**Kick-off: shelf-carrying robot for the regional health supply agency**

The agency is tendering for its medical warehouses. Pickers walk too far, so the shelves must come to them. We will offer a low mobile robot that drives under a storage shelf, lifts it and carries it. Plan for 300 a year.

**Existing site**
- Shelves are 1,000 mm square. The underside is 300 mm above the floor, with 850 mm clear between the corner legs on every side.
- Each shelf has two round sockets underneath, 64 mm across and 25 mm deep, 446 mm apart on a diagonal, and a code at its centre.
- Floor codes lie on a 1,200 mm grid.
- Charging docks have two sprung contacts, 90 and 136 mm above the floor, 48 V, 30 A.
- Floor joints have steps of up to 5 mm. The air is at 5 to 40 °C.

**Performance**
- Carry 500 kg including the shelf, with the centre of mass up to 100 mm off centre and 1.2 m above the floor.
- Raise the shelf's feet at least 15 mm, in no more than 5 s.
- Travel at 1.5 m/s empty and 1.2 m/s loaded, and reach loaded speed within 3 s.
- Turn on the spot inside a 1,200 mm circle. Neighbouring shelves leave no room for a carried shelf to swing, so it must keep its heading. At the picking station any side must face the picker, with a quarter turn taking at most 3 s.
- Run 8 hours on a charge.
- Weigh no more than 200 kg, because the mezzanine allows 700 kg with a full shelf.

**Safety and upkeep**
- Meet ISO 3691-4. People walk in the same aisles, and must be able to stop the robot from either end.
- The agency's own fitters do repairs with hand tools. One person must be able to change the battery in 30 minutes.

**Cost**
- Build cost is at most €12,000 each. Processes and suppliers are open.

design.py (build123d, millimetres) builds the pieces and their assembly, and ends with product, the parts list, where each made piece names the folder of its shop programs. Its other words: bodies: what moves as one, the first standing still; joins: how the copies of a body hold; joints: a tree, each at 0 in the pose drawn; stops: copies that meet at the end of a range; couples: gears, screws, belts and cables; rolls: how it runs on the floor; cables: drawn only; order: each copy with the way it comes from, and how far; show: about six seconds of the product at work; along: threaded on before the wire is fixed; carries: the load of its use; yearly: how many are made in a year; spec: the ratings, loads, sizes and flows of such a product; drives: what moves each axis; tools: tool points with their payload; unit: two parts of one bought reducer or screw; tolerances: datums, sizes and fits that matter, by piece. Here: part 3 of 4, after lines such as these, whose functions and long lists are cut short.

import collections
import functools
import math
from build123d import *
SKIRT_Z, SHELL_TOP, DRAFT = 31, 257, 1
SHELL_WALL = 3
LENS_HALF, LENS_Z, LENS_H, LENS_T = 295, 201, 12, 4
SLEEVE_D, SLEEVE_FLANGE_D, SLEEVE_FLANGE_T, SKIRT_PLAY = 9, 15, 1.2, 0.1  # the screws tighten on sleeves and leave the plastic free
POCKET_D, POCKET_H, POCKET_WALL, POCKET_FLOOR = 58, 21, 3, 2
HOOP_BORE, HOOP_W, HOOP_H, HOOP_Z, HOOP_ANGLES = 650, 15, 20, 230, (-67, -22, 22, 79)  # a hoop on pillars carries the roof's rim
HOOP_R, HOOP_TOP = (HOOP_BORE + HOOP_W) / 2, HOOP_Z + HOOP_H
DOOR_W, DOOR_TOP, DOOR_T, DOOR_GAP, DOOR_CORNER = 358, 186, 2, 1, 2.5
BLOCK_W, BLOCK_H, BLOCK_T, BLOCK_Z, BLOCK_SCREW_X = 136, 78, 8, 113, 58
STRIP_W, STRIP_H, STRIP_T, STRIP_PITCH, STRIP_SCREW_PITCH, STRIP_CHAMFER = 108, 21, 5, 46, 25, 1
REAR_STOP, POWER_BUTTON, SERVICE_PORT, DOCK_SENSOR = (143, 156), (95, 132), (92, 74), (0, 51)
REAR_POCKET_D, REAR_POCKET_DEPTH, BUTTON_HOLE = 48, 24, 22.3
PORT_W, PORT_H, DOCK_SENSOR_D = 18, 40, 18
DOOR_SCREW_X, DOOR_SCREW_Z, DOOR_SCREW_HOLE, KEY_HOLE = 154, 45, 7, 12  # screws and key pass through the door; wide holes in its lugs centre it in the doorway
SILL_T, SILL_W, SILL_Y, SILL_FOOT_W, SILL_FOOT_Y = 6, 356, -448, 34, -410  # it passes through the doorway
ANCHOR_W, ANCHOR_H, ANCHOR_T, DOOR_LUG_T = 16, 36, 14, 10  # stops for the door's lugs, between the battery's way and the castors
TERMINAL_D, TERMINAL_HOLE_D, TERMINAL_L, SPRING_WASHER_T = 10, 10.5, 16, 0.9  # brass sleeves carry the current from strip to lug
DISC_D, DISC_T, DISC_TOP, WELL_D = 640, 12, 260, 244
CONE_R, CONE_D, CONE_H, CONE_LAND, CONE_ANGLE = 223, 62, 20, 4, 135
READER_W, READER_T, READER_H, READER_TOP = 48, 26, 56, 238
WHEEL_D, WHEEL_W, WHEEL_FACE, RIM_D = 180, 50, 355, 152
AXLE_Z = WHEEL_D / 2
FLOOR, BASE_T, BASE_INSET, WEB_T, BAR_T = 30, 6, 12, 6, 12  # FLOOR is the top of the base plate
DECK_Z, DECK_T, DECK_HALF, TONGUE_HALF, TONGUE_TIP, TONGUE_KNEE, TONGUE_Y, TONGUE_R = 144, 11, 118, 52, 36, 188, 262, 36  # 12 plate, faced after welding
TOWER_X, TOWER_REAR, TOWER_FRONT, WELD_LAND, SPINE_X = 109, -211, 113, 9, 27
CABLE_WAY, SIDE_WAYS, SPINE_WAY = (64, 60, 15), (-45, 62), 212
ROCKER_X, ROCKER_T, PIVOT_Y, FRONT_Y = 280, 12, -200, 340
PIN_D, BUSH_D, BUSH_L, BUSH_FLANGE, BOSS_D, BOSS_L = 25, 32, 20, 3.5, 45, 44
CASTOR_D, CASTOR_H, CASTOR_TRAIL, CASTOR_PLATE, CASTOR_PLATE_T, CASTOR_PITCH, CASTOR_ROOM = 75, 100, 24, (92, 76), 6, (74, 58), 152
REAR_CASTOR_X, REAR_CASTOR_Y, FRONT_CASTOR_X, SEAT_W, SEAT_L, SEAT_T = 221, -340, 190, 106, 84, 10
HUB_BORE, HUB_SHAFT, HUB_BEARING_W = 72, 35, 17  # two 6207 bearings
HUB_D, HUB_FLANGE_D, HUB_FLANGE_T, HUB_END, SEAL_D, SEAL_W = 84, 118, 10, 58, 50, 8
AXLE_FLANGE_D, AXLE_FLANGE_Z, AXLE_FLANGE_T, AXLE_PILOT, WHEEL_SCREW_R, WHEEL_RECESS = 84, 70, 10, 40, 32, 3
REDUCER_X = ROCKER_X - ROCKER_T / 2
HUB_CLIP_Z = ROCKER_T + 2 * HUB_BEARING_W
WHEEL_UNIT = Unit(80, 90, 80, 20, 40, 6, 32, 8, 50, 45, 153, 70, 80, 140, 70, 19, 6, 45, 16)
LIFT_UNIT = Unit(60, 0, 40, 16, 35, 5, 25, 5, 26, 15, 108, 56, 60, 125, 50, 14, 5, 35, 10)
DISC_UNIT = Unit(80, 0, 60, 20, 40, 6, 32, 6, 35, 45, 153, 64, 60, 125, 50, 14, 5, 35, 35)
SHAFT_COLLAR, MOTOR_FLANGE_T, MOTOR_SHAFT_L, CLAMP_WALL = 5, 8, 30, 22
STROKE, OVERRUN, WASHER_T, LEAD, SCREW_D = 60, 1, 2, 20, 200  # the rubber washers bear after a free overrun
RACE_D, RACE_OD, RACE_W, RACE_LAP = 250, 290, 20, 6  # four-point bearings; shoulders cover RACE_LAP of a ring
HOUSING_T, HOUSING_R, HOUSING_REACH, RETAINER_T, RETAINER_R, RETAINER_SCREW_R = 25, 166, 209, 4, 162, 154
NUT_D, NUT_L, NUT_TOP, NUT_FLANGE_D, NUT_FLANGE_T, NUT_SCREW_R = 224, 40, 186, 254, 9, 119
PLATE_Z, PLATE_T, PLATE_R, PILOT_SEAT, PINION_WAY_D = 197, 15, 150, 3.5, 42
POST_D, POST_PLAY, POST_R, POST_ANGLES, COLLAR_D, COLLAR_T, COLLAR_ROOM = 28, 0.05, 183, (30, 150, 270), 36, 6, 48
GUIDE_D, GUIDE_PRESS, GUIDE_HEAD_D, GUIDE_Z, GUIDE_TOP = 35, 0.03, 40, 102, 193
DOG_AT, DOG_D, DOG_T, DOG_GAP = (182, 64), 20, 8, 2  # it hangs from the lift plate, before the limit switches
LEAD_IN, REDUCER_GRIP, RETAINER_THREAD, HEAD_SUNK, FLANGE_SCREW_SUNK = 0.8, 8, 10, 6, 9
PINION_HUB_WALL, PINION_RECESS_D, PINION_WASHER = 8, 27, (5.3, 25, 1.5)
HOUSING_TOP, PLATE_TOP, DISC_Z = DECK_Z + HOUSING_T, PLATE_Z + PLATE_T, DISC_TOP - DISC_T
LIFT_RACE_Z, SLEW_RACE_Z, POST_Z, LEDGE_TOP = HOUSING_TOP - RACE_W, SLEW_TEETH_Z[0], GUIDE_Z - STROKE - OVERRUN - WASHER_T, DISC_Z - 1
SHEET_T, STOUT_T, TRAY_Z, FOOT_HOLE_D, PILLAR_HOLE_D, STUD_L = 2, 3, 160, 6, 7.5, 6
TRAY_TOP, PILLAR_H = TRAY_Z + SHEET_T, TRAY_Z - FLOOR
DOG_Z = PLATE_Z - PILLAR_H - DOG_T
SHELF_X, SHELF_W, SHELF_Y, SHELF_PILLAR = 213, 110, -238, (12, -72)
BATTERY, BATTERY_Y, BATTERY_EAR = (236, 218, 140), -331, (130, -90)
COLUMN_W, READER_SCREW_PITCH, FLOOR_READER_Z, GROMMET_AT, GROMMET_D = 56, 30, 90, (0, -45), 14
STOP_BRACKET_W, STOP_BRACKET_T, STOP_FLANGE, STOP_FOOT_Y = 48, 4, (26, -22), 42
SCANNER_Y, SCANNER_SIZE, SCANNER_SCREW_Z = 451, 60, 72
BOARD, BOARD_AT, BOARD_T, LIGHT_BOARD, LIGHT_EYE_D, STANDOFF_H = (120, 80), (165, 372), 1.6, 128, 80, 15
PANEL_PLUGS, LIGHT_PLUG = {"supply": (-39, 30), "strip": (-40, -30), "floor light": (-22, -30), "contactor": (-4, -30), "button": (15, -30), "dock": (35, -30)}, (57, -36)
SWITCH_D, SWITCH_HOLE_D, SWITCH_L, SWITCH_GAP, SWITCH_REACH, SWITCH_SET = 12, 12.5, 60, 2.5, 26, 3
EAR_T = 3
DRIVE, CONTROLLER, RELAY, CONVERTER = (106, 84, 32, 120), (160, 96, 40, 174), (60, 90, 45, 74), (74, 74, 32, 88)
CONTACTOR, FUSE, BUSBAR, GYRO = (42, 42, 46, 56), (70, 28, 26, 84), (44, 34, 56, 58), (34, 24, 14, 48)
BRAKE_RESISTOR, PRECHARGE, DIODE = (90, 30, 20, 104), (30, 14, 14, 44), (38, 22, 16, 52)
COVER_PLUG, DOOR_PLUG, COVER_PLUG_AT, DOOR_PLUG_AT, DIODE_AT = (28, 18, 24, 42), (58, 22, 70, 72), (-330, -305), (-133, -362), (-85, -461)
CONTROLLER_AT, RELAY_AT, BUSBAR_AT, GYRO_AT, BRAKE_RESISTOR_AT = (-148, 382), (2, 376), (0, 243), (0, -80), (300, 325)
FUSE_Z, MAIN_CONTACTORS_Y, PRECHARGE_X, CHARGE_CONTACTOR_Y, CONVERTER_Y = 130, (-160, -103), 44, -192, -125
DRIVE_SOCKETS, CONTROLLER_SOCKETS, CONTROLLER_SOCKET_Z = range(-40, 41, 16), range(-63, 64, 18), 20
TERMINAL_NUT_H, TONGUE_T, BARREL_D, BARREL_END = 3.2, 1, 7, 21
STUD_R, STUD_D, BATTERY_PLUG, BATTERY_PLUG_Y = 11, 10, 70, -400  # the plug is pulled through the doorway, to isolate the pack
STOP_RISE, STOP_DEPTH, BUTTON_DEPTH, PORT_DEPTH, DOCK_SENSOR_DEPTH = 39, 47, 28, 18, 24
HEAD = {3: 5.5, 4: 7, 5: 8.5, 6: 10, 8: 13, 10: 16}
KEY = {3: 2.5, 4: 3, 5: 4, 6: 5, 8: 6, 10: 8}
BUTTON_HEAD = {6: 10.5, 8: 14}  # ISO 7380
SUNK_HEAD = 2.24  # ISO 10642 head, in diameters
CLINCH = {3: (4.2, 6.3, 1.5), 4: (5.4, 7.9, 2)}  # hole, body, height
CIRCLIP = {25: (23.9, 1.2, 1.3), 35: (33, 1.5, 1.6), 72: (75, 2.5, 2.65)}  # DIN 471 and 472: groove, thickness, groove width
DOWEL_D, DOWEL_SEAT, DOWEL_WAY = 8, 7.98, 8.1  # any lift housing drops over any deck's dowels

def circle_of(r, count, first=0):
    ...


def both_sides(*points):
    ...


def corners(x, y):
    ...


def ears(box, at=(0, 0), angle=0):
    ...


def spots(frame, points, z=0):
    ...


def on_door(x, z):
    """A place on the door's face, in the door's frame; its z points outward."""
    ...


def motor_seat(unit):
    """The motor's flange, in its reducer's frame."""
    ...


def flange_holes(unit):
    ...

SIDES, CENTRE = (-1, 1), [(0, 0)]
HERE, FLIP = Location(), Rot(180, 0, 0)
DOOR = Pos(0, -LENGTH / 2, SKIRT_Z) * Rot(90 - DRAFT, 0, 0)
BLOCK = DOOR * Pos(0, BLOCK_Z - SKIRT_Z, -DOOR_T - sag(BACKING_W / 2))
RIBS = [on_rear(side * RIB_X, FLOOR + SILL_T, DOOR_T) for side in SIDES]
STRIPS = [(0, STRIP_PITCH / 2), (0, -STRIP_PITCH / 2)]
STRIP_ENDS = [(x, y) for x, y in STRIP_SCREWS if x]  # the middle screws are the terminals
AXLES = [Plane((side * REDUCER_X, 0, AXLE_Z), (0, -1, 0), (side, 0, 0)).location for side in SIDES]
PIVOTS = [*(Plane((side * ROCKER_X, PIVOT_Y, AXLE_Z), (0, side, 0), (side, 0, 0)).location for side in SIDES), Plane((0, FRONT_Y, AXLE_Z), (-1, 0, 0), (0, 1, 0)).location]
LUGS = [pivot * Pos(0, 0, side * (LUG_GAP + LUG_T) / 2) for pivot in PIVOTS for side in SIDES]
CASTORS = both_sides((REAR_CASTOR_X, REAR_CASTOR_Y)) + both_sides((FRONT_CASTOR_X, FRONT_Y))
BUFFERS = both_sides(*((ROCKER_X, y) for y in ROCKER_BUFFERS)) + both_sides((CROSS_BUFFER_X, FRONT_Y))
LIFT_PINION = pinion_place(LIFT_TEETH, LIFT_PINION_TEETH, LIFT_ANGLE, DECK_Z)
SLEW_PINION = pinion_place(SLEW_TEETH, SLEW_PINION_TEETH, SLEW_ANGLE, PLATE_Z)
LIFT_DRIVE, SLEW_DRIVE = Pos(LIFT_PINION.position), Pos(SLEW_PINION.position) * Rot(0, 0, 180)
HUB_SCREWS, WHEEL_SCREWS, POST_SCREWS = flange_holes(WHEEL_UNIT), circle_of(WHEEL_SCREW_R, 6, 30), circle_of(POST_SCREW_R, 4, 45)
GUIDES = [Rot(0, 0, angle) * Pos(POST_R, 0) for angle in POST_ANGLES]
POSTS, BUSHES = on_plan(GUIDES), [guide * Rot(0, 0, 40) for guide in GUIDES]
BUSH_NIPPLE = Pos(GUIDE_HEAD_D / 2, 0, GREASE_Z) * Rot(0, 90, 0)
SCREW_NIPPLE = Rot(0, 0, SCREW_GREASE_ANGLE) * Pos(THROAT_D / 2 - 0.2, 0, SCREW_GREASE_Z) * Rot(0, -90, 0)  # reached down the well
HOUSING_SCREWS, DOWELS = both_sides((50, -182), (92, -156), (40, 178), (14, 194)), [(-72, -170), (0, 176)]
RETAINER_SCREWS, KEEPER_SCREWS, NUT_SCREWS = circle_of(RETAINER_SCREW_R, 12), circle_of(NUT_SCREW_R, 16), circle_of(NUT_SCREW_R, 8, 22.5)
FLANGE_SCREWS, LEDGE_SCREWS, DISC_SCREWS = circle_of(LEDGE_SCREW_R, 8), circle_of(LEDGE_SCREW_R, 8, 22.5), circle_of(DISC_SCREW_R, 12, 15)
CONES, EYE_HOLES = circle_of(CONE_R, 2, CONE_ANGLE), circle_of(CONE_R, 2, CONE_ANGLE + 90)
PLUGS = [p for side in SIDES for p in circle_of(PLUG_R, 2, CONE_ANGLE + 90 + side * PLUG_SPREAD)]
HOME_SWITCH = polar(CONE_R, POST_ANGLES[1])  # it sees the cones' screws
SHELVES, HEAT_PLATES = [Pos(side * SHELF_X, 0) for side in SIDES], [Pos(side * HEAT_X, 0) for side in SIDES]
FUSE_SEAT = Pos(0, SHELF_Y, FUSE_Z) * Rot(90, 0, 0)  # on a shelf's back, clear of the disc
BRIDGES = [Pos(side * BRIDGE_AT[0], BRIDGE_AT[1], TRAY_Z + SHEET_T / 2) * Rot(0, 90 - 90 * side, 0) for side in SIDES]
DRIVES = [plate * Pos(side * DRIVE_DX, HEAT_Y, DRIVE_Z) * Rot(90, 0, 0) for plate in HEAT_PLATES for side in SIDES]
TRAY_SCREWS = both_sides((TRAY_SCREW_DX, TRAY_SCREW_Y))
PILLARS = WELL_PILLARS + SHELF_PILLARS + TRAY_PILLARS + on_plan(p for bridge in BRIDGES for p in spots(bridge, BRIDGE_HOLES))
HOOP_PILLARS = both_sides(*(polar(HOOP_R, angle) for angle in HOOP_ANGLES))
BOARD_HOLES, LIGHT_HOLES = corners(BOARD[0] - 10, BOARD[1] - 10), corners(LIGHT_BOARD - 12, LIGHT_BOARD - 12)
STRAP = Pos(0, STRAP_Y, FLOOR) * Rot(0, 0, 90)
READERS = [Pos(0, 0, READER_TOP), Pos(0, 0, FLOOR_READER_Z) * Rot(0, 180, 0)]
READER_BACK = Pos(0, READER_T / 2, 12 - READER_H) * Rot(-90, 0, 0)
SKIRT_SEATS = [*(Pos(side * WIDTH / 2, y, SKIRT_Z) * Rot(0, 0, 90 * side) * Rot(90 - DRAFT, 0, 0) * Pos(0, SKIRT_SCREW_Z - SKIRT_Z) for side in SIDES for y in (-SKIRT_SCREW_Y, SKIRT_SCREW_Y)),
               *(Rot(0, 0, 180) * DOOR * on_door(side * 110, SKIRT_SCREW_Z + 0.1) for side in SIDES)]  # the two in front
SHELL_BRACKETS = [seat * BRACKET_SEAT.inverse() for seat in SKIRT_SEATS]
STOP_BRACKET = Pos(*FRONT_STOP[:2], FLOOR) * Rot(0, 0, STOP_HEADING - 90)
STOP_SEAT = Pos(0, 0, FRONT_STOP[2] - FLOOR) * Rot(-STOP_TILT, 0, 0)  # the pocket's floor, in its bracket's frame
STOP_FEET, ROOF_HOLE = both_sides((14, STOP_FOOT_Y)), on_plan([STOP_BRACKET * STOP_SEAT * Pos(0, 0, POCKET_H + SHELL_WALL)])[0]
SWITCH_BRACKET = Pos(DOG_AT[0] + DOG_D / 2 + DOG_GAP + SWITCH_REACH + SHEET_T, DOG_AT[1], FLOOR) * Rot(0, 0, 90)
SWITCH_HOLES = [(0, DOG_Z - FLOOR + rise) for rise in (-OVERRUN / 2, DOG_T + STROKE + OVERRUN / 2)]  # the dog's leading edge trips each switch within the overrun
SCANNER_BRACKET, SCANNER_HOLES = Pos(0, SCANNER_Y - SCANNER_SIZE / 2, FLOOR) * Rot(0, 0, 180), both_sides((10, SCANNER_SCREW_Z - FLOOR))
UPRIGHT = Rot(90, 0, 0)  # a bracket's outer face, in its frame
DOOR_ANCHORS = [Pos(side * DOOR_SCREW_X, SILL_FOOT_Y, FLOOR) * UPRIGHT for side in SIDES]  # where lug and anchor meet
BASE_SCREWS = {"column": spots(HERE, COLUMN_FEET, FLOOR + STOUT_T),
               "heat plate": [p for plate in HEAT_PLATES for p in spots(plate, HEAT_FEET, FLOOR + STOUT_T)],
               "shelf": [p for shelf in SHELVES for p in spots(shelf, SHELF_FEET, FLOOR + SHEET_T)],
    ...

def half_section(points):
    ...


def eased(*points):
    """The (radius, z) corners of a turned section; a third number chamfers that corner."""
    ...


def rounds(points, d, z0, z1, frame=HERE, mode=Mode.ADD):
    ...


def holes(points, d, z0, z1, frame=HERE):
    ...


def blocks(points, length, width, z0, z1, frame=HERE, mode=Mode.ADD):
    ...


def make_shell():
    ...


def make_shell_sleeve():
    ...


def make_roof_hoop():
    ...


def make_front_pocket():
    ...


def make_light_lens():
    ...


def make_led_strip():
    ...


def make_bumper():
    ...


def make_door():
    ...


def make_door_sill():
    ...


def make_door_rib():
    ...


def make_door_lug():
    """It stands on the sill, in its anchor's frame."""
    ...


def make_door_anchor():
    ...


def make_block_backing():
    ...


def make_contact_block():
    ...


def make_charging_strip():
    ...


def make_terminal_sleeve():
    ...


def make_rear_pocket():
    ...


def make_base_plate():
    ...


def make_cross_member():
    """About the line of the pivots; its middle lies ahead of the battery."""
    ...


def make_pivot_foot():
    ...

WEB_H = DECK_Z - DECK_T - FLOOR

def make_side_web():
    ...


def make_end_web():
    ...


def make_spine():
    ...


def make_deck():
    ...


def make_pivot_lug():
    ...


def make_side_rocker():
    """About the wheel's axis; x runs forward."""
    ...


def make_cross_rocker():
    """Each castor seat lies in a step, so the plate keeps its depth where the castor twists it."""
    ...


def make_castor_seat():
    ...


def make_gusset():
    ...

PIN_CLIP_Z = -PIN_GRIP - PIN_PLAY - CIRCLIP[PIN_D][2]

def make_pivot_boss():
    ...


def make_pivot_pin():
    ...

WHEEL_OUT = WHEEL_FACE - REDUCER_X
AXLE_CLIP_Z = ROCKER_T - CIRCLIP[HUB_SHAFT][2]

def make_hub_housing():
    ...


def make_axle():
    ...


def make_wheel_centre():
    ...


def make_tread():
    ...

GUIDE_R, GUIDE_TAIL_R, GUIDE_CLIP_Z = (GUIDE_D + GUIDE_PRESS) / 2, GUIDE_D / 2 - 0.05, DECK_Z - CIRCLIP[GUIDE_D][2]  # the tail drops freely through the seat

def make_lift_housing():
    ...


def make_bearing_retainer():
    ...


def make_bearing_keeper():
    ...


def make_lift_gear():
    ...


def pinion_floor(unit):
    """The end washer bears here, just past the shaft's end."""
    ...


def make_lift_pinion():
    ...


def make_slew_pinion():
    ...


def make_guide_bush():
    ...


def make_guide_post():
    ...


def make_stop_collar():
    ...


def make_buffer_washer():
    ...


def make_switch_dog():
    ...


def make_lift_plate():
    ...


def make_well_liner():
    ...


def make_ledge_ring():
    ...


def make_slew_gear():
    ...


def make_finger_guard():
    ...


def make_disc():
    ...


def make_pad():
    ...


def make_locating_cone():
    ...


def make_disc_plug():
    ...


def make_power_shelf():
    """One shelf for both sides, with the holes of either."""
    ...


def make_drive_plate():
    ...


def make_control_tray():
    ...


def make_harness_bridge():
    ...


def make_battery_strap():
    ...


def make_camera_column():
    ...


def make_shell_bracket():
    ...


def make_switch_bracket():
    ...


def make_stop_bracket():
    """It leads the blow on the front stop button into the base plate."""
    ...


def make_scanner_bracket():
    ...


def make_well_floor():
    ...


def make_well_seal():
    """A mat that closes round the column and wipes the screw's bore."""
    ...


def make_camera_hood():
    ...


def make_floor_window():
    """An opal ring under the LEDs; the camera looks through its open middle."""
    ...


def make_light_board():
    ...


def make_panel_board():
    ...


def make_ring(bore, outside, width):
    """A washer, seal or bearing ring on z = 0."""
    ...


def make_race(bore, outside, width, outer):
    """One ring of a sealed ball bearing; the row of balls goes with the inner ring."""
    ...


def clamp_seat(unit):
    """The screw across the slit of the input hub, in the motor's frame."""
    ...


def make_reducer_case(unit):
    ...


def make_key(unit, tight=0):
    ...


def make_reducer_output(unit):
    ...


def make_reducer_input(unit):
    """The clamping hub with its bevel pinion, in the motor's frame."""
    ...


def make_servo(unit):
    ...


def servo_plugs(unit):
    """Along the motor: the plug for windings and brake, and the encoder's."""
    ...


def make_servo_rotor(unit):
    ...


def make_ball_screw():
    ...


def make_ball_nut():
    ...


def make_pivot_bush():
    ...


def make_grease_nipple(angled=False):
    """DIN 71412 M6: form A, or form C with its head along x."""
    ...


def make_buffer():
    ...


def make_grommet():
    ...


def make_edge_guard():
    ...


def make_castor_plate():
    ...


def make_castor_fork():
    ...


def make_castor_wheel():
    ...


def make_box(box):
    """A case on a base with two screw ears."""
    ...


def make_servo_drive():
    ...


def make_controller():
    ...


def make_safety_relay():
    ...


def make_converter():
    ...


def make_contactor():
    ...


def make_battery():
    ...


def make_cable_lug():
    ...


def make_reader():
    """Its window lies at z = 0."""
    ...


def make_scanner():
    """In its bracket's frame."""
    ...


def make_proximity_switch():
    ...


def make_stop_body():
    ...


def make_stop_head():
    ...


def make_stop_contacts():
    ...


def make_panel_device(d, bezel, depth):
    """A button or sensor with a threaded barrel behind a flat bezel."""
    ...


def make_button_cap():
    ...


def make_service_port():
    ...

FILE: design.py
# ---------------------------------------------------------------- fasteners
def hexagon(across, z0, z1, mode=Mode.ADD):
    with BuildSketch(Plane.XY.offset(z0)) as section:
        RegularPolygon(across / 2, 6, major_radius=False)
    extrude(section.sketch, z1 - z0, mode=mode)


@functools.cache
def make_screw(standard, d, length):
    with BuildPart() as screw:
        if standard == "ISO10642":
            head, top = [(d / 2, d / 2 * (1 - SUNK_HEAD)), (SUNK_HEAD * d / 2, 0)], 0
        elif standard == "ISO7380":
            head, top = [(d / 2, 0), (BUTTON_HEAD[d] / 2, 0), (BUTTON_HEAD[d] / 2, 0.1 * d), (0.75 * d, 0.36 * d), (0.42 * d, 0.55 * d)], 0.55 * d
        else:
            head, top = [(d / 2, 0), (HEAD[d] / 2, 0), (HEAD[d] / 2, d, 0.08 * d)], d
        revolve(half_section(eased((0, -length), (d / 2, -length, 0.1 * d), *head, (0, top))), Axis.Z)
        hexagon(KEY[d] if standard == "ISO4762" else 0.62 * d, top, top - 0.45 * d, Mode.SUBTRACT)
    return screw.part


@functools.cache
def make_nut(d, across, height):
    with BuildPart() as nut:
        hexagon(across, 0, height)
        holes(CENTRE, d, 0, height)
    return nut.part


def make_clinch_nut(d):
    with BuildPart() as nut:
        rounds(CENTRE, CLINCH[d][1], 0, CLINCH[d][2])
        rounds(CENTRE, CLINCH[d][0], 0, -0.9)
        holes(CENTRE, d, -1, 2)
    return nut.part


def make_standoff(d, across, height):
    with BuildPart() as standoff:
        hexagon(across, 0, height)
        rounds(CENTRE, d, 0, -STUD_L)
        holes(CENTRE, d, height, height - 3 * d)
    return standoff.part


def make_circlip(d):
    groove, thickness, _ = CIRCLIP[d]
    with BuildPart() as clip:
        add(make_ring(groove, 1.28 * d, thickness) if groove < d else make_ring(0.89 * d, groove, thickness))
        blocks([(0, d / 2)], 0.12 * d, d / 2, 0, thickness, mode=Mode.SUBTRACT)
    return clip.part


def make_dowel():
    with BuildPart() as dowel:
        rounds(CENTRE, DOWEL_D, 0, 2 * DECK_T)
        chamfer(dowel.edges().filter_by(GeomType.CIRCLE), 0.6)
    return dowel.part


# Screws that are not bought with a patch of thread lock go in with a drop of the liquid kind
SCREWS = {"Base screw with thread lock": ("ISO4762", 5, 8), "Unit screw with thread lock": ("ISO4762", 4, 8), "Drive screw": ("ISO4762", 4, 8), "Tray screw": ("ISO4762", 4, 8), "Scanner screw": ("ISO4762", 4, 8),
          "Pillar screw": ("ISO4762", 6, 16), "Board screw": ("ISO4762", 3, 8), "Reader screw": ("ISO4762", 3, 30), "Hub screw": ("ISO4762", 8, 35),
          "Wheel servo screw": ("ISO4762", 6, 16), "Servo screw": ("ISO4762", 5, 16), "Reducer screw": ("ISO4762", 5, 16), "Housing screw": ("ISO4762", 10, 35),
          "Post screw": ("ISO7380", 6, 16), "Ledge screw": ("ISO4762", 6, 40), "Cone screw": ("ISO10642", 8, 20), "Shell screw": ("ISO10642", 4, 10),
          "Strip screw": ("ISO10642", 4, 20), "Clamp screw": ("ISO4762", 4, 12), "Wheel screw with thread lock": ("ISO7380", 8, 16),
          "Castor screw with thread lock": ("ISO4762", 8, 16), "Retainer screw with thread lock": ("ISO10642", 4, 12), "Keeper screw with thread lock": ("ISO10642", 4, 12),
          "Nut screw with thread lock": ("ISO4762", 5, 10), "Flange screw with thread lock": ("ISO4762", 8, 14), "Collar screw with thread lock": ("ISO10642", 6, 20),
          "Pinion screw with thread lock": ("ISO4762", 5, 10), "Disc screw with thread lock": ("ISO4762", 6, 16), "Door screw with thread lock": ("ISO4762", 6, 20),
          "Block screw": ("ISO10642", 5, 14), "Terminal screw": ("ISO10642", 4, 30), "Slew reducer screw": ("ISO4762", 6, 16), "Hoop screw": ("ISO10642", 6, 30),
          "Dog screw with thread lock": ("ISO4762", 6, 20), "Stop bracket screw with thread lock": ("ISO4762", 5, 10)}
SCREW_FINISHES = {"Strip screw": "brass", "Terminal screw": "brass", **dict.fromkeys(("Block screw", "Reader screw", "Ledge screw", "Shell screw", "Disc screw with thread lock"), "zinc steel")}

# Places of the bought units
PINION_ENDS = [LIFT_PINION * Pos(0, 0, pinion_floor(LIFT_UNIT)), SLEW_PINION * Pos(0, 0, pinion_floor(DISC_UNIT))]
WHEEL_MOTORS, LIFT_MOTOR, SLEW_MOTOR = [axle * motor_seat(WHEEL_UNIT) for axle in AXLES], LIFT_DRIVE * motor_seat(LIFT_UNIT), SLEW_DRIVE * motor_seat(DISC_UNIT)
CLAMPS = [motor * clamp_seat(WHEEL_UNIT) for motor in WHEEL_MOTORS] + [motor * clamp_seat(LIFT_UNIT) for motor in (LIFT_MOTOR, SLEW_MOTOR)]
HUB_BEARINGS = [axle * Pos(0, 0, ROCKER_T + k * HUB_BEARING_W) for axle in AXLES for k in (0, 1)]
RACES, RETAINERS = [Pos(0, 0, LIFT_RACE_Z), Pos(0, 0, SLEW_RACE_Z)], [Pos(0, 0, HOUSING_TOP), Pos(0, 0, SLEW_RACE_Z) * FLIP]
EDGE_GUARDS = spots(HERE, both_sides(*((TOWER_X, y) for y in SIDE_WAYS), (SPINE_X, SPINE_WAY)), FLOOR + WEB_H / 2)
CASTOR_TOPS = spots(HERE, CASTORS, CASTOR_H)
CASTOR_AXLES = [Pos(x, y - CASTOR_TRAIL, CASTOR_D / 2) * Rot(0, 90, 0) for x, y in CASTORS]
STOPS = [STOP_BRACKET * STOP_SEAT * Rot(0, 0, 90), DOOR * on_door(*REAR_STOP) * Pos(0, 0, -REAR_POCKET_DEPTH)]
BUTTON, PORT, DOCK = (DOOR * on_door(*place) for place in (POWER_BUTTON, SERVICE_PORT, DOCK_SENSOR))
TERMINALS = [place * Rot(0, 180, 0) for place in spots(BLOCK, STRIPS, BLOCK_T - TERMINAL_L)]
SWITCH_SEATS = [*(seat * FLIP for seat in spots(SWITCH_BRACKET * UPRIGHT, SWITCH_HOLES, -SHEET_T)), Pos(*HOME_SWITCH, PLATE_TOP)]
SWITCHES = [seat * Pos(0, 0, reach) for seat, reach in zip(SWITCH_SEATS, (SWITCH_REACH, SWITCH_REACH, DISC_Z - SWITCH_GAP - PLATE_TOP))]
LIGHT_TOP, PANEL_BOARD = FLOOR + SHEET_T + STANDOFF_H + BOARD_T, Pos(*BOARD_AT, TRAY_TOP + STANDOFF_H)
BOXES = {"Gyro-1": (GYRO, Pos(*GYRO_AT, FLOOR)),
         "Braking resistor-1": (BRAKE_RESISTOR, Pos(*BRAKE_RESISTOR_AT, FLOOR) * Rot(0, 0, 90)),
         "Cover plug-1": (COVER_PLUG, Pos(*COVER_PLUG_AT, FLOOR) * Rot(0, 0, 90)),
         "Door plug-1": (DOOR_PLUG, Pos(*DOOR_PLUG_AT, FLOOR) * Rot(0, 0, 90)),
         "Distribution block-1": (BUSBAR, Pos(*BUSBAR_AT, DECK_Z)),
         "Contactor-1": (CONTACTOR, Pos(SHELF_X, MAIN_CONTACTORS_Y[0], TRAY_TOP)),
         "Contactor-2": (CONTACTOR, Pos(SHELF_X, MAIN_CONTACTORS_Y[1], TRAY_TOP)),
         **{name: (PRECHARGE, SHELVES[1] * Pos(PRECHARGE_X, y, TRAY_TOP) * Rot(0, 0, 90)) for name, y in zip(("Precharge fuse-1", "Precharge resistor-1"), MAIN_CONTACTORS_Y)},
         "Contactor-3": (CONTACTOR, Pos(-SHELF_X, CHARGE_CONTACTOR_Y, TRAY_TOP)),
         "Converter-1": (CONVERTER, Pos(-SHELF_X, CONVERTER_Y, TRAY_TOP)),
         "Controller-1": (CONTROLLER, Pos(*CONTROLLER_AT, TRAY_TOP)),
         "Safety relay-1": (RELAY, Pos(*RELAY_AT, TRAY_TOP)),
         "Fuse block-1": (FUSE, SHELVES[0] * FUSE_SEAT),
         "Main fuse-1": (FUSE, SHELVES[1] * FUSE_SEAT),
         "Blocking diode-1": (DIODE, Pos(*DIODE_AT, FLOOR + SILL_T))}
TRAY_NUTS = [p for box, place in BOXES.values() if place.position.Z > TRAY_Z or box == FUSE for p in spots(place, ears(box), -SHEET_T)]


def each(places, piece, shift=HERE):
    return [place * shift * piece for place in places]


def screws(name, frames, points=CENTRE, z=0):
    standard, d, length = SCREWS[name]
    return each([place for frame in frames for place in spots(frame, points, z)], make_screw(standard, d, length))


if __name__ == "__main__":
    assembly = Compound(children=[
        Pos(0, 0, FLOOR) * make_base_plate(),  # Base plate-1
        Pos(0, PIVOT_Y, FLOOR) * make_cross_member(),  # Cross member-1
        Pos(0, FRONT_Y, FLOOR) * make_pivot_foot(),  # Pivot foot-1
        *each(DOOR_ANCHORS, make_door_anchor()),  # Door anchor
        *each(spots(HERE, both_sides((TOWER_X, 0)), FLOOR), make_side_web(), Plane.YZ.location),  # Side web
        *each([Pos(0, y, FLOOR) for y in (TOWER_REAR, TOWER_FRONT)], make_end_web(), UPRIGHT),  # End web
        *each(spots(HERE, both_sides((SPINE_X, 0)), FLOOR), make_spine(), Plane.YZ.location),  # Spine
        Pos(0, 0, DECK_Z) * make_deck(),  # Deck-1
        *each(LUGS, make_pivot_lug()),  # Pivot lug
        *each(spots(HERE, BUFFERS, FLOOR), make_buffer()),  # Rubber buffer
        *each(EDGE_GUARDS, make_edge_guard(), Plane.YZ.location),  # Edge guard

        *each(spots(HERE, both_sides((ROCKER_X, 0)), AXLE_Z), make_side_rocker(), Plane.YZ.location),  # Side rocker
        PIVOTS[2] * make_cross_rocker(),  # Cross rocker-1
        *each(PIVOTS, make_pivot_boss()),  # Pivot boss
        *each(CASTOR_TOPS, make_castor_seat()),  # Castor seat
        *each([Pos(side * REDUCER_X, REAR_CASTOR_Y, CASTOR_H + SEAT_T) * Rot(0, 0, 90 + 90 * side) for side in SIDES], make_gusset(), UPRIGHT),  # Gusset
        *each([pivot * end for pivot in PIVOTS for end in (HERE, FLIP)], make_pivot_bush(), Pos(0, 0, BOSS_L / 2)),  # Pivot bush
        *each(PIVOTS, make_pivot_pin()),  # Pivot pin
        *each(PIVOTS, make_circlip(PIN_D), Pos(0, 0, PIN_CLIP_Z + 0.05)),  # Pin circlip
        *each(CASTOR_TOPS, make_castor_plate()),  # Castor plate
        *each(CASTOR_TOPS, make_castor_fork()),  # Castor fork
        *each(CASTOR_AXLES, make_castor_wheel()),  # Castor wheel
        *screws("Castor screw with thread lock", [top * FLIP for top in CASTOR_TOPS], corners(*CASTOR_PITCH), CASTOR_PLATE_T),  # Castor screw with thread lock

        *each(AXLES, make_hub_housing()),  # Hub housing
        *each(HUB_BEARINGS, make_race(HUB_SHAFT, HUB_BORE, HUB_BEARING_W, True)),  # Hub bearing outer ring
        *each(HUB_BEARINGS, make_race(HUB_SHAFT, HUB_BORE, HUB_BEARING_W, False)),  # Hub bearing inner ring
        *each(AXLES, make_circlip(HUB_BORE), Pos(0, 0, HUB_CLIP_Z + 0.05)),  # Hub circlip
        *each(AXLES, make_ring(SEAL_D, HUB_BORE, SEAL_W), Pos(0, 0, HUB_END - 1 - SEAL_W)),  # Shaft seal
        *each(AXLES, make_axle()),  # Axle
        *each(AXLES, make_circlip(HUB_SHAFT), Pos(0, 0, AXLE_CLIP_Z + 0.05)),  # Axle circlip
        *each(AXLES, make_wheel_centre()),  # Wheel centre
        *each(AXLES, make_tread(), Pos(0, 0, WHEEL_OUT - WHEEL_W / 2)),  # Tread
        *screws("Wheel screw with thread lock", AXLES, WHEEL_SCREWS, WHEEL_OUT - WHEEL_RECESS),  # Wheel screw with thread lock
        *screws("Hub screw", AXLES, HUB_SCREWS, ROCKER_T + HUB_FLANGE_T),  # Hub screw
        *each(AXLES, make_reducer_case(WHEEL_UNIT)),  # Wheel reducer case
        *each(AXLES, make_reducer_output(WHEEL_UNIT)),  # Wheel reducer output
        *each(WHEEL_MOTORS, make_reducer_input(WHEEL_UNIT)),  # Wheel reducer input
        *each(AXLES, make_key(WHEEL_UNIT)),  # Axle key
        *each(WHEEL_MOTORS, make_servo(WHEEL_UNIT)),  # Wheel motor stator
        *each(WHEEL_MOTORS, make_servo_rotor(WHEEL_UNIT)),  # Wheel motor rotor
        *screws("Wheel servo screw", [motor * FLIP for motor in WHEEL_MOTORS], circle_of(WHEEL_UNIT.motor_bolt_r, 4, 45), MOTOR_FLANGE_T),  # Wheel servo screw

        HERE * make_lift_housing(),  # Lift housing-1
        *each(spots(HERE, DOWELS, DECK_Z - DECK_T), make_dowel()),  # Dowel
        *screws("Housing screw", [HERE], HOUSING_SCREWS, HOUSING_TOP),  # Housing screw
        *each(RACES, make_race(RACE_D, RACE_OD, RACE_W, True)),  # Four-point bearing outer ring
        *each(RACES, make_race(RACE_D, RACE_OD, RACE_W, False)),  # Four-point bearing inner ring
        *each(RETAINERS, make_bearing_retainer()),  # Bearing retainer
        *screws("Retainer screw with thread lock", RETAINERS, RETAINER_SCREWS, RETAINER_T),  # Retainer screw with thread lock
        RACES[0] * FLIP * make_bearing_keeper(),  # Bearing keeper-1
        *screws("Keeper screw with thread lock", [RACES[0] * FLIP], KEEPER_SCREWS, RETAINER_T),  # Keeper screw with thread lock
        HERE * make_lift_gear(),  # Lift gear-1
        HERE * make_ball_nut(),  # Ball nut-1
        HERE * make_ball_screw(),  # Hollow ball screw-1
        *screws("Nut screw with thread lock", [HERE], NUT_SCREWS, NUT_TOP - 5),  # Nut screw with thread lock
        *each(BUSHES, make_guide_bush()),  # Guide bush
        *each(BUSHES, make_circlip(GUIDE_D), Pos(0, 0, GUIDE_CLIP_Z + 0.05)),  # Guide circlip
        *each(BUSHES, make_grease_nipple(), BUSH_NIPPLE),  # Grease nipple
        SCREW_NIPPLE * make_grease_nipple(angled=True),  # Angled grease nipple-1
        *each(GUIDES, make_guide_post()),  # Guide post
        *each(spots(HERE, POSTS, POST_Z), make_stop_collar(), FLIP),  # Stop collar
        *each(spots(HERE, POSTS, GUIDE_TOP) + spots(HERE, POSTS, POST_Z), make_buffer_washer()),  # Buffer washer
        *screws("Collar screw with thread lock", [post * FLIP for post in spots(HERE, POSTS, POST_Z - COLLAR_T)]),  # Collar screw with thread lock
        HERE * make_lift_plate(),  # Lift plate-1
        *screws("Post screw", GUIDES, POST_SCREWS, PLATE_TOP),  # Post screw
        Pos(*DOG_AT, DOG_Z) * make_switch_dog(),  # Switch dog-1
        *screws("Dog screw with thread lock", [Pos(*DOG_AT, DOG_Z) * FLIP]),  # Dog screw with thread lock
        *screws("Flange screw with thread lock", [HERE], FLANGE_SCREWS, PLATE_TOP - FLANGE_SCREW_SUNK),  # Flange screw with thread lock
        LIFT_DRIVE * make_reducer_case(LIFT_UNIT),  # Lift reducer case-1
        LIFT_PINION * make_reducer_output(LIFT_UNIT),  # Lift reducer output-1
        LIFT_MOTOR * make_reducer_input(LIFT_UNIT),  # Lift reducer input-1
        LIFT_PINION * make_lift_pinion(),  # Lift pinion-1
        SLEW_DRIVE * make_reducer_case(DISC_UNIT),  # Slew reducer case-1
        SLEW_PINION * make_reducer_output(DISC_UNIT),  # Slew reducer output-1
        SLEW_MOTOR * make_reducer_input(DISC_UNIT),  # Slew reducer input-1
        SLEW_PINION * make_slew_pinion(),  # Slew pinion-1
        *each([LIFT_MOTOR, SLEW_MOTOR], make_servo(LIFT_UNIT)),  # Servo motor stator
        *each([LIFT_MOTOR, SLEW_MOTOR], make_servo_rotor(LIFT_UNIT)),  # Servo motor rotor

        *screws("Servo screw", [LIFT_MOTOR * FLIP, SLEW_MOTOR * FLIP], circle_of(LIFT_UNIT.motor_bolt_r, 4, 45), MOTOR_FLANGE_T),  # Servo screw
        *screws("Clamp screw", CLAMPS),  # Clamp screw
        *screws("Reducer screw", [LIFT_DRIVE], flange_holes(LIFT_UNIT), REDUCER_GRIP),  # Reducer screw
        *screws("Slew reducer screw", [SLEW_DRIVE], flange_holes(DISC_UNIT), REDUCER_GRIP),  # Slew reducer screw
        LIFT_PINION * make_key(LIFT_UNIT),  # Pinion key-1
        SLEW_PINION * make_key(DISC_UNIT),  # Slew pinion key-1
        *each(PINION_ENDS, make_ring(*PINION_WASHER)),  # Pinion washer
        *screws("Pinion screw with thread lock", PINION_ENDS, z=PINION_WASHER[2]),  # Pinion screw with thread lock

        HERE * make_well_liner(),  # Well liner-1
        HERE * make_ledge_ring(),  # Ledge ring-1
        *screws("Ledge screw", [HERE], LEDGE_SCREWS, LEDGE_TOP - HEAD_SUNK),  # Ledge screw
        HERE * make_slew_gear(),  # Slew gear-1
        HERE * make_disc(),  # Disc-1
        HERE * make_finger_guard(),  # Finger guard-1
        *screws("Disc screw with thread lock", [HERE], DISC_SCREWS, DISC_TOP - HEAD_SUNK),  # Disc screw with thread lock
        *each([Pos(0, 0, DISC_TOP) * Rot(0, 0, CONE_ANGLE + 45 + 90 * k) for k in range(4)], make_pad()),  # Pad
        *each(spots(HERE, CONES, DISC_TOP), make_locating_cone()),  # Locating cone
        *screws("Cone screw", [cone * FLIP for cone in spots(HERE, CONES, DISC_Z)]),  # Cone screw
        *each(spots(HERE, PLUGS, DISC_TOP), make_disc_plug()),  # Disc plug

        HERE * make_camera_column(),  # Camera column-1
        *each(READERS, make_reader()),  # Code camera
        *screws("Reader screw", [reader * READER_BACK * FLIP for reader in READERS], both_sides((READER_SCREW_PITCH / 2, 0)), READER_T),  # Reader screw
        Pos(0, 0, TRAY_Z) * make_well_floor(),  # Well floor-1
        Pos(0, 0, TRAY_TOP) * make_well_seal(),  # Well seal-1
        Pos(*GROMMET_AT, TRAY_Z) * make_grommet(),  # Grommet-1
        Pos(0, 0, FLOOR) * make_floor_window(),  # Floor window-1
        HERE * make_camera_hood(),  # Camera hood-1
        Pos(0, 0, LIGHT_TOP) * FLIP * make_light_board(),  # Light board-1
        PANEL_BOARD * make_panel_board(),  # Panel board-1
        *each(spots(HERE, LIGHT_HOLES, FLOOR + SHEET_T) + spots(PANEL_BOARD, BOARD_HOLES, -STANDOFF_H), make_standoff(3, 5.5, STANDOFF_H)),  # Standoff
        *screws("Board screw", spots(HERE, LIGHT_HOLES, LIGHT_TOP) + spots(PANEL_BOARD, BOARD_HOLES, BOARD_T)),  # Board screw
        *each([*spots(HERE, PILLARS, FLOOR), Pos(*DOG_AT, PLATE_Z) * FLIP], make_standoff(6, 10, PILLAR_H)),  # Pillar
        *screws("Pillar screw", [HERE], PILLARS, TRAY_TOP),  # Pillar screw
        *each(SHELVES, make_power_shelf()),  # Power shelf
        *each(BRIDGES, make_harness_bridge()),  # Harness bridge
        *each(HEAT_PLATES, make_drive_plate()),  # Drive plate
        *each(DRIVES, make_servo_drive()),  # Servo drive
        *screws("Drive screw", DRIVES, ears(DRIVE), EAR_T),  # Drive screw
        *each([p for k in (0, 1) for p in (*(q for drive in DRIVES[2 * k:2 * k + 2] for q in spots(drive, ears(DRIVE), -STOUT_T)), *spots(HEAT_PLATES[k], TRAY_SCREWS, TRAY_Z - STOUT_T))], make_clinch_nut(4), FLIP),  # Plate clinch nut
        Pos(0, 0, TRAY_Z) * make_control_tray(),  # Control tray-1
        *each(TRAY_NUTS, make_clinch_nut(4), FLIP),  # Tray clinch nut
        *each(spots(PANEL_BOARD, BOARD_HOLES, -STANDOFF_H - SHEET_T), make_clinch_nut(3), FLIP),  # Board clinch nut
        *screws("Tray screw", HEAT_PLATES, TRAY_SCREWS, TRAY_TOP),  # Tray screw
        BOXES["Gyro-1"][1] * make_box(GYRO),  # Gyro-1
        BOXES["Braking resistor-1"][1] * make_box(BRAKE_RESISTOR),  # Braking resistor-1
        BOXES["Cover plug-1"][1] * make_box(COVER_PLUG),  # Cover plug-1
        BOXES["Door plug-1"][1] * make_box(DOOR_PLUG),  # Door plug-1
        BOXES["Distribution block-1"][1] * make_box(BUSBAR),  # Distribution block-1
        BOXES["Main fuse-1"][1] * make_box(FUSE),  # Main fuse-1
        BOXES["Fuse block-1"][1] * make_box(FUSE),  # Fuse block-1
        BOXES["Precharge fuse-1"][1] * make_box(PRECHARGE),  # Precharge fuse-1
        BOXES["Blocking diode-1"][1] * make_box(DIODE),  # Blocking diode-1
        *each([BOXES[f"Contactor-{k}"][1] for k in (1, 2, 3)], make_contactor()),  # Contactor
        BOXES["Precharge resistor-1"][1] * make_box(PRECHARGE),  # Precharge resistor-1
        BOXES["Converter-1"][1] * make_converter(),  # Converter-1
        BOXES["Controller-1"][1] * make_controller(),  # Controller-1
        BOXES["Safety relay-1"][1] * make_safety_relay(),  # Safety relay-1
        *screws("Unit screw with thread lock", [p for box, place in BOXES.values() for p in spots(place, ears(box), EAR_T)]),  # Unit screw with thread lock
        Pos(0, BATTERY_Y, FLOOR) * make_battery(),  # Battery-1
        STRAP * make_battery_strap(),  # Battery strap-1
        SCANNER_BRACKET * make_scanner_bracket(),  # Scanner bracket-1
        SCANNER_BRACKET * make_scanner(),  # Laser scanner-1
        *screws("Scanner screw", [p * FLIP for p in spots(SCANNER_BRACKET * UPRIGHT, SCANNER_HOLES, -SHEET_T)]),  # Scanner screw
        SWITCH_BRACKET * make_switch_bracket(),  # Switch bracket-1
        *each(SWITCHES, make_proximity_switch()),  # Proximity switch
        *each([seat * side for seat, t in zip(SWITCH_SEATS, (SHEET_T, SHEET_T, PLATE_T)) for side in (HERE, Pos(0, 0, -t) * FLIP)], make_nut(SWITCH_D, 17, 4)),  # Switch nut
        *screws("Base screw with thread lock", [p for group in BASE_SCREWS.values() for p in group]),  # Base screw with thread lock

        *each([HERE, Rot(0, 0, 180)], make_bumper()),  # Bumper
        *each(SHELL_BRACKETS, make_shell_bracket()),  # Shell bracket
        *each(SKIRT_SEATS, make_clinch_nut(4), Pos(0, 0, -SHELL_WALL - SKIRT_PLAY - SHEET_T) * FLIP),  # Bracket clinch nut
        *each(spots(HERE, HOOP_PILLARS, FLOOR), make_standoff(6, 10, HOOP_Z - FLOOR)),  # Hoop pillar
        Pos(0, 0, HOOP_Z) * make_roof_hoop(),  # Roof hoop-1
        *screws("Hoop screw", [HERE], HOOP_PILLARS, HOOP_TOP),  # Hoop screw
        Pos(0, 0, HOOP_TOP) * make_ring(HOOP_BORE, HOOP_BORE + 2 * HOOP_W, SHELL_TOP - SHELL_WALL - HOOP_TOP),  # Rim strip-1
        HERE * make_shell(),  # Shell-1
        *each(SKIRT_SEATS, make_shell_sleeve()),  # Shell sleeve
        *screws("Shell screw", SKIRT_SEATS, z=SLEEVE_FLANGE_T),  # Shell screw
        Pos(0, 0, LENS_Z) * make_light_lens(),  # Light lens-1
        Pos(0, 0, LENS_Z) * make_led_strip(),  # LED strip-1
        STOP_BRACKET * make_stop_bracket(),  # Stop bracket-1
        *screws("Stop bracket screw with thread lock", [STOP_BRACKET], STOP_FEET, STOP_BRACKET_T),  # Stop bracket screw with thread lock
        STOPS[0] * make_front_pocket(),  # Front pocket-1
        STOPS[1] * make_rear_pocket(),  # Rear pocket-1
        *each(STOPS, make_stop_body()),  # Emergency stop body
        *each(STOPS, make_stop_head()),  # Emergency stop head
        *each([stop * Pos(0, 0, -grip) for stop, grip in zip(STOPS, (POCKET_FLOOR + STOP_BRACKET_T, POCKET_WALL))], make_nut(22, 26, 6), FLIP),  # Emergency stop nut
        *each(STOPS, make_stop_contacts()),  # Emergency stop contacts
        DOOR * make_door(),  # Door-1
        Pos(0, 0, FLOOR) * make_door_sill(),  # Door sill-1
        *each(RIBS, make_door_rib(), Plane.YZ.location),  # Door rib
        *each(DOOR_ANCHORS, make_door_lug()),  # Door lug
        *screws("Door screw with thread lock", DOOR_ANCHORS, [(0, DOOR_SCREW_Z - FLOOR)], DOOR_LUG_T),  # Door screw with thread lock
        BLOCK * make_block_backing(),  # Block backing-1
        BLOCK * make_contact_block(),  # Contact block-1
        *screws("Block screw", [BLOCK], both_sides((BLOCK_SCREW_X, 0)), BLOCK_T),  # Block screw
        *each(spots(BLOCK, STRIPS, BLOCK_T), make_charging_strip()),  # Charging strip
        *screws("Strip screw", [BLOCK], STRIP_ENDS, BLOCK_T + STRIP_T),  # Strip screw
        *each(spots(BLOCK, STRIP_ENDS), make_nut(4, 7, 5), FLIP),  # Strip nut
        *screws("Terminal screw", [BLOCK], STRIPS, BLOCK_T + STRIP_T),  # Terminal screw
        *each(TERMINALS, make_terminal_sleeve(), Pos(0, 0, -TERMINAL_L)),  # Terminal sleeve
        *each(TERMINALS, make_ring(4.1, 7.6, SPRING_WASHER_T), Pos(0, 0, TONGUE_T)),  # Terminal spring washer
        *each(TERMINALS, make_nut(4, 7, TERMINAL_NUT_H), Pos(0, 0, TONGUE_T + SPRING_WASHER_T)),  # Terminal nut
        *each(TERMINALS, make_cable_lug()),  # Cable lug
        BUTTON * make_panel_device(22, 29, BUTTON_DEPTH),  # Power button-1
        BUTTON * make_button_cap(),  # Power button cap-1
        BUTTON * Pos(0, 0, -DOOR_T - 0.08) * FLIP * Rot(0, 0, 30) * make_nut(22, 26, 4),  # Power button nut-1
        DOCK * make_panel_device(DOCK_SENSOR_D, 21, DOCK_SENSOR_DEPTH),  # Dock sensor-1
        DOCK * Pos(0, 0, -DOOR_T - 0.06) * FLIP * make_nut(DOCK_SENSOR_D, 22, 4),  # Dock sensor nut-1
        PORT * make_service_port(),  # Service socket-1
    ])


# ---------------------------------------------------------------- harness
HEAVY, POWER, SIGNAL, LEAD_D, BEND = 8, 7, 5, 3.5, 3.4  # cable diameters; bend radius in diameters
DOWN, UP, REAR, FRONT, LEFT, RIGHT = (0, 0, -1), (0, 0, 1), (0, -1, 0), (0, 1, 0), (-1, 0, 0), (1, 0, 0)


def at(frame, x=0, y=0, z=0):
    return [round(v, 3) for v in (frame * Pos(x, y, z)).position]


def way(frame, x=0, y=0, z=1):
    return [round(v, 6) for v in (frame * Pos(x, y, z)).position - frame.position]


def port(frame, place, out, body="frame"):
    """A plug or terminal, and the way its cable leaves it."""
    return [body, at(frame, *place), way(frame, *out)]


def box_port(name, out, across=0, z=None):
    """A terminal in the side of a bought box, or on its top."""
    (length, width, height, _), frame = BOXES[name]
    if out == UP:
        return port(frame, (*across, height), UP)
    return port(frame, (out[0] * length / 2 or across, out[1] * width / 2 or across, z or height / 2), out)


def stud(k, end, out):
    """A main terminal of contactor k; end is -1 for the rear one."""
    return port(BOXES[f"Contactor-{k}"][1], Vector(0, end * STUD_R, CONTACTOR[2] + 6) + Vector(out) * STUD_D / 2, out)


def battery_port(out, across):
    return port(Pos(0, BATTERY_PLUG_Y, FLOOR + BATTERY[2]), (out[0] * BATTERY_PLUG / 2 or across, out[1] * BATTERY_PLUG / 2 or across, 8), out)


def lug_port(k):
    return port(TERMINALS[k], (BARREL_END, 0, BARREL_D / 2), RIGHT)


def door_pole(across, z):
    """The door's half of its plug; it faces the doorway."""
    return box_port(DOOR_PLUG_1, LEFT, across, z)


def frame_pole(along, across):
    return box_port(DOOR_PLUG_1, UP, (along, across))


def drive_port(k, socket, z=22):
    """Drives from the left: disc, left wheel, lift, right wheel."""
    return port(DRIVES[k], (DRIVE_SOCKETS[DRIVE_PLUGS.index(socket)], DRIVE[1] / 2 + 6, z), FRONT)


def controller_port(k):
    return port(BOXES["Controller-1"][1], (CONTROLLER_SOCKETS[k], -CONTROLLER[1] / 2 - 2, CONTROLLER_SOCKET_Z), REAR)


def relay_port(out, k):
    return port(BOXES["Safety relay-1"][1], (16 * (k % 4) - 24, out[1] * (RELAY[1] / 2 + 4), 8 + 10 * (k // 4)), out)


def panel_port(name):
    return port(PANEL_BOARD, (*PANEL_PLUGS[name], BOARD_T), UP)


def motor_port(frame, unit, k, body, out=RIGHT):
    return port(frame, (unit.motor / 2 + 6 + 6 * out[0], 11 * out[1], servo_plugs(unit)[k] + 9 * out[2]), out, body)


def cable(d, start, end, *runs, colour="black", free=0):
    """Runs such as ("z", 215) or ("yz", 20, 170) lead from corner to corner; a bare "z" goes to the end's. The first free corners hang slack."""
    points = [Vector(start[1])]
    for leg in runs:
        goal = {axis: end[1]["xyz".index(axis)] for axis in leg} if isinstance(leg, str) else dict(zip(leg[0], leg[1:]))
        points.append(Vector([goal.get(axis, v) for axis, v in zip("xyz", points[-1])]))
    points.append(Vector(end[1]))
    through = []
    for before, corner, after in zip(points, points[1:], points[2:]):
        ways = (corner - before).normalized(), (after - corner).normalized()
        reach = BEND * d * math.tan(math.radians(ways[0].get_angle(ways[1]) / 2))
        for side, along in zip(SIDES, ways):
            place = corner + along * side * reach
            if min((place - Vector(p[1])).length for p in (start, end, *through[-1:])) > 1.5:
                through.append(["frame", at(Pos(place)), way(HERE, *along)])
    return {"d": d, "finish": colour + " rubber", "through": [start, *through[2 * free:], [*end[:2], [-v for v in end[2]]]]}


def rolling_loop(d, start, end, colour):
    """An upright loop from the lift to a socket; its fixed leg ends at mid-stroke, so its length stays the same."""
    rising, crown, (x, y, z) = [start], [], start[1]
    if start[2][2] < 0:  # it leaves downward and turns up first
        rising += [["lift", [x, y + k * BEND * d, z - (3.5 + k % 2) * BEND * d], list(along)] for k, along in enumerate((DOWN, FRONT, UP))]
    else:  # a full half circle joins the legs, and rolls under the finger guard and the roof hoop
        r = (end[1][1] - y) / 2
        crown = [["frame", at(HERE, (x + end[1][0]) / 2, y + r, z + STROKE / 2 + OVERRUN + r), list(FRONT)]]
    leg = [["frame", [*end[1][:2], z], list(DOWN)] for z in (rising[-1][1][2] + STROKE / 2, end[1][2])]
    return {"d": d, "finish": colour + " rubber", "through": rising + crown + leg}


DRIVE_PLUGS = ("encoder", "bus in", "motor", "supply", "bus out", "inputs")
FUSE_1, FUSES_1, BLOCK_1, CONVERTER_1 = "Main fuse-1", "Fuse block-1", "Distribution block-1", "Converter-1"
PRECHARGE_1, PRECHARGE_FUSE_1, DIODE_1, DOOR_PLUG_1 = "Precharge resistor-1", "Precharge fuse-1", "Blocking diode-1", "Door plug-1"

CABLES = [
    # 48 V rail
    cable(HEAVY, battery_port(FRONT, 25), box_port(FUSE_1, FRONT, 20, 16), "y", "x", colour="red"),  # battery plus
    cable(HEAVY, box_port(FUSE_1, LEFT, 0, 16), stud(1, -1, LEFT), ("x", 125), "y", "z", colour="red"),
    cable(HEAVY, stud(1, 1, FRONT), stud(2, -1, REAR), colour="red"),
    cable(HEAVY, stud(2, 1, FRONT), box_port(BLOCK_1, UP, (12, -6)), ("y", -70), ("yz", -25, 167), ("y", 130), ("xyz", 130, 237, 228), "x", colour="red"),  # switched plus
    cable(HEAVY, battery_port(RIGHT, 25), box_port(BLOCK_1, UP, (-12, 6)),
          ("x", 170), ("xy", 274, -270), ("y", -75), ("xy", 222, -30), ("yz", 10, 167), ("y", 135), ("xyz", 135, 249, 228), "x"),  # battery minus
    cable(LEAD_D, box_port(PRECHARGE_FUSE_1, UP, (11, 0)), stud(1, 1, RIGHT), "z", colour="red"),  # precharge, across contactor 2
    cable(LEAD_D, box_port(PRECHARGE_FUSE_1, RIGHT, 0, 11), box_port(PRECHARGE_1, LEFT, 0, 11), colour="red"),
    cable(LEAD_D, box_port(PRECHARGE_1, UP, (11, 0)), stud(2, 1, RIGHT), "z", colour="red"),
    cable(POWER, box_port(BLOCK_1, LEFT, 2, 33), drive_port(0, "supply", 10), "x"),  # two cores to each drive
    cable(HEAVY, box_port(BLOCK_1, LEFT, 2, 24), drive_port(1, "supply", 10), "x"),
    cable(POWER, box_port(BLOCK_1, RIGHT, 2, 22), drive_port(2, "supply", 10), "x"),
    cable(HEAVY, box_port(BLOCK_1, RIGHT, 2, 31), drive_port(3, "supply", 10), "x"),
    cable(SIGNAL, box_port("Braking resistor-1", UP, (-35, 0)), drive_port(3, "inputs", 10), ("z", 70), ("x", 335), "y", ("z", 160), "x"),  # on the last drive's chopper
    # charging
    cable(POWER, lug_port(0), box_port(DIODE_1, UP, (12, 4)), "xy", colour="red"),  # upper strip
    cable(POWER, box_port(DIODE_1, UP, (0, 4)), door_pole(0, 47), ("z", 145), "x", "z", colour="red"),  # each of the door's leads has a loop, which lets the door come out until its plug is reached
    cable(POWER, frame_pole(22, 0), stud(3, -1, RIGHT), ("z", 150), ("x", -200), ("y", -255), ("x", -150), "y", "z", colour="red"),
    cable(POWER, stud(3, 1, RIGHT), box_port(FUSE_1, FRONT, -25, 7), ("x", -125), ("z", 135), "y", ("z", 185), "x", colour="red"),
    cable(POWER, lug_port(1), door_pole(0, 60), ("xy", -96, -472), ("z", 165), ("xy", DOOR_PLUG_AT[0], -430), "z"),  # lower strip
    cable(POWER, frame_pole(-22, 0), battery_port(LEFT, 16), "z"),
    # 24 V rail
    cable(LEAD_D, stud(3, 1, LEFT), box_port(FUSES_1, FRONT, -24, 18), "x", ("z", 175), "y", colour="red"),  # converter feed from the battery
    cable(LEAD_D, stud(3, -1, REAR), box_port(FUSES_1, FRONT, 0, 18), ("y", -220), ("z", 165), "y", colour="red"),  # and from the dock
    cable(SIGNAL, box_port(FUSES_1, RIGHT, 6, 18), box_port(CONVERTER_1, RIGHT, -26), ("x", -150), ("y", -195), "z", "y", colour="red"),
    cable(LEAD_D, battery_port(FRONT, -20), box_port(CONVERTER_1, RIGHT, -14), ("y", -255), ("x", -140), "y"),
    cable(SIGNAL, box_port(CONVERTER_1, LEFT, -20), box_port(FUSES_1, LEFT, 6, 18), ("x", -270), "y", "z", colour="blue"),  # 24 V out
    cable(SIGNAL, box_port(FUSES_1, FRONT, 28, 10), relay_port(REAR, 0),
          "z", ("x", -220), ("y", -210), ("x", -270), ("y", 85), ("x", -345), ("y", 300), "x", colour="blue"),
    cable(SIGNAL, box_port(FUSES_1, FRONT, -30, 10), controller_port(0), "z", ("x", -280), ("y", 110), ("x", -320), ("y", 290), "x", colour="blue"),
    # motors, encoders and switches
    rolling_loop(POWER, motor_port(SLEW_MOTOR, DISC_UNIT, 0, "lift"), drive_port(0, "motor"), colour="orange"),  # disc
    rolling_loop(SIGNAL, motor_port(SLEW_MOTOR, DISC_UNIT, 1, "lift"), drive_port(0, "encoder"), colour="green"),
    rolling_loop(LEAD_D, port(SWITCHES[2], (0, 0, -SWITCH_L), DOWN, "lift"), drive_port(0, "inputs"), colour="grey"),  # home switch
    cable(POWER, motor_port(LIFT_MOTOR, LIFT_UNIT, 0, "frame"), drive_port(2, "motor"), ("z", 175), "y", "x", colour="orange"),  # lift
    cable(SIGNAL, motor_port(LIFT_MOTOR, LIFT_UNIT, 1, "frame"), drive_port(2, "encoder"), ("z", 160), ("y", 195), "x", "y", colour="green"),
    cable(LEAD_D, port(SWITCHES[0], (0, 0, -SWITCH_L), DOWN), drive_port(2, "inputs", 16), ("x", 267), ("y", 120), ("z", 155), "y", "x", colour="grey"),  # limit switches
    cable(LEAD_D, port(SWITCHES[1], (0, 0, -SWITCH_L), DOWN), drive_port(2, "inputs", 23), ("x", 267), ("z", 155), ("x", 210), "y", "x", colour="grey"),
    cable(HEAVY, motor_port(WHEEL_MOTORS[0], WHEEL_UNIT, 0, "left rocker", UP), drive_port(1, "motor"),
          ("y", -54), ("z", 167), ("x", -262), ("y", 95), ("x", -335), ("y", 290), ("xz", -190, 172), "x", "y", colour="orange", free=1),  # wheels
    cable(HEAVY, motor_port(WHEEL_MOTORS[1], WHEEL_UNIT, 0, "right rocker", UP), drive_port(3, "motor"),
          ("y", -54), ("z", 167), ("x", 262), ("y", 165), "xy", colour="orange", free=1),
    cable(SIGNAL, motor_port(WHEEL_MOTORS[0], WHEEL_UNIT, 1, "left rocker", FRONT), drive_port(1, "encoder"),
          ("z", 125), ("x", -245), ("y", -45), ("z", 175), ("y", 130), ("z", 40), ("x", -190), "y", ("z", 160), "x", colour="green", free=1),
    cable(SIGNAL, motor_port(WHEEL_MOTORS[1], WHEEL_UNIT, 1, "right rocker", REAR), drive_port(3, "encoder"),
          ("z", 125), ("x", 245), ("y", -45), ("z", 175), "y", "x", colour="green", free=1),
    cable(LEAD_D, frame_pole(-10, 5), drive_port(1, "inputs", 23),
          ("z", 170), ("y", -130), ("x", -165), ("y", -30), ("x", -255), ("y", 130), ("z", 35), "x", ("y", 205), ("z", 155), "y", colour="blue"),  # brake release
    cable(LEAD_D, drive_port(1, "inputs", 17), drive_port(3, "inputs", 23), ("z", 195), ("y", 275), ("z", 170), "x", "y", colour="blue"),
    # bus
    cable(SIGNAL, controller_port(7), relay_port(REAR, 4), ("y", 308), "xz", colour="violet"),
    cable(SIGNAL, relay_port(REAR, 1), drive_port(0, "bus in", 10), ("y", 290), ("x", -95), ("y", 230), ("x", -130), ("y", 280), "x", "y", colour="violet"),
    cable(SIGNAL, drive_port(0, "bus out"), drive_port(1, "bus in"), ("z", 166), ("y", 270), "x", "y", colour="violet"),
    cable(SIGNAL, drive_port(1, "bus out"), drive_port(2, "bus in"), ("z", 185), ("y", 270), "x", "y", colour="violet"),
    cable(SIGNAL, drive_port(2, "bus out"), drive_port(3, "bus in"), ("z", 166), ("y", 270), "x", "y", colour="violet"),
    cable(SIGNAL, controller_port(6), panel_port("supply"), ("y", 315), ("z", 220), "y", "x", colour="violet"),
    # safety circuits
    cable(SIGNAL, port(STOPS[0], (5, 0, -STOP_DEPTH), DOWN), relay_port(FRONT, 0), ("z", 115), ("y", 375), "z", ("x", -240), ("y", 445), "x", colour="yellow"),  # stop buttons
    cable(SIGNAL, port(STOPS[1], (-5, 19, 8 - STOP_DEPTH), FRONT), door_pole(5, 36), ("z", 200), ("y", -465), ("x", 75), ("z", 100), "x", "z", colour="yellow"),
    cable(SIGNAL, frame_pole(10, 5), relay_port(REAR, 5),
          ("z", 170), ("x", -280), ("y", 75), ("z", 135), ("y", 110), ("x", -320), ("y", 250), "z", ("x", -275), ("y", 285), "x", colour="yellow"),
    cable(SIGNAL, port(SCANNER_BRACKET, (-SCANNER_SIZE / 2, -40, 22), LEFT), relay_port(FRONT, 3),
          ("x", 60), ("y", 410), ("z", 100), ("y", 445), "x", "z", colour="yellow"),  # scanner
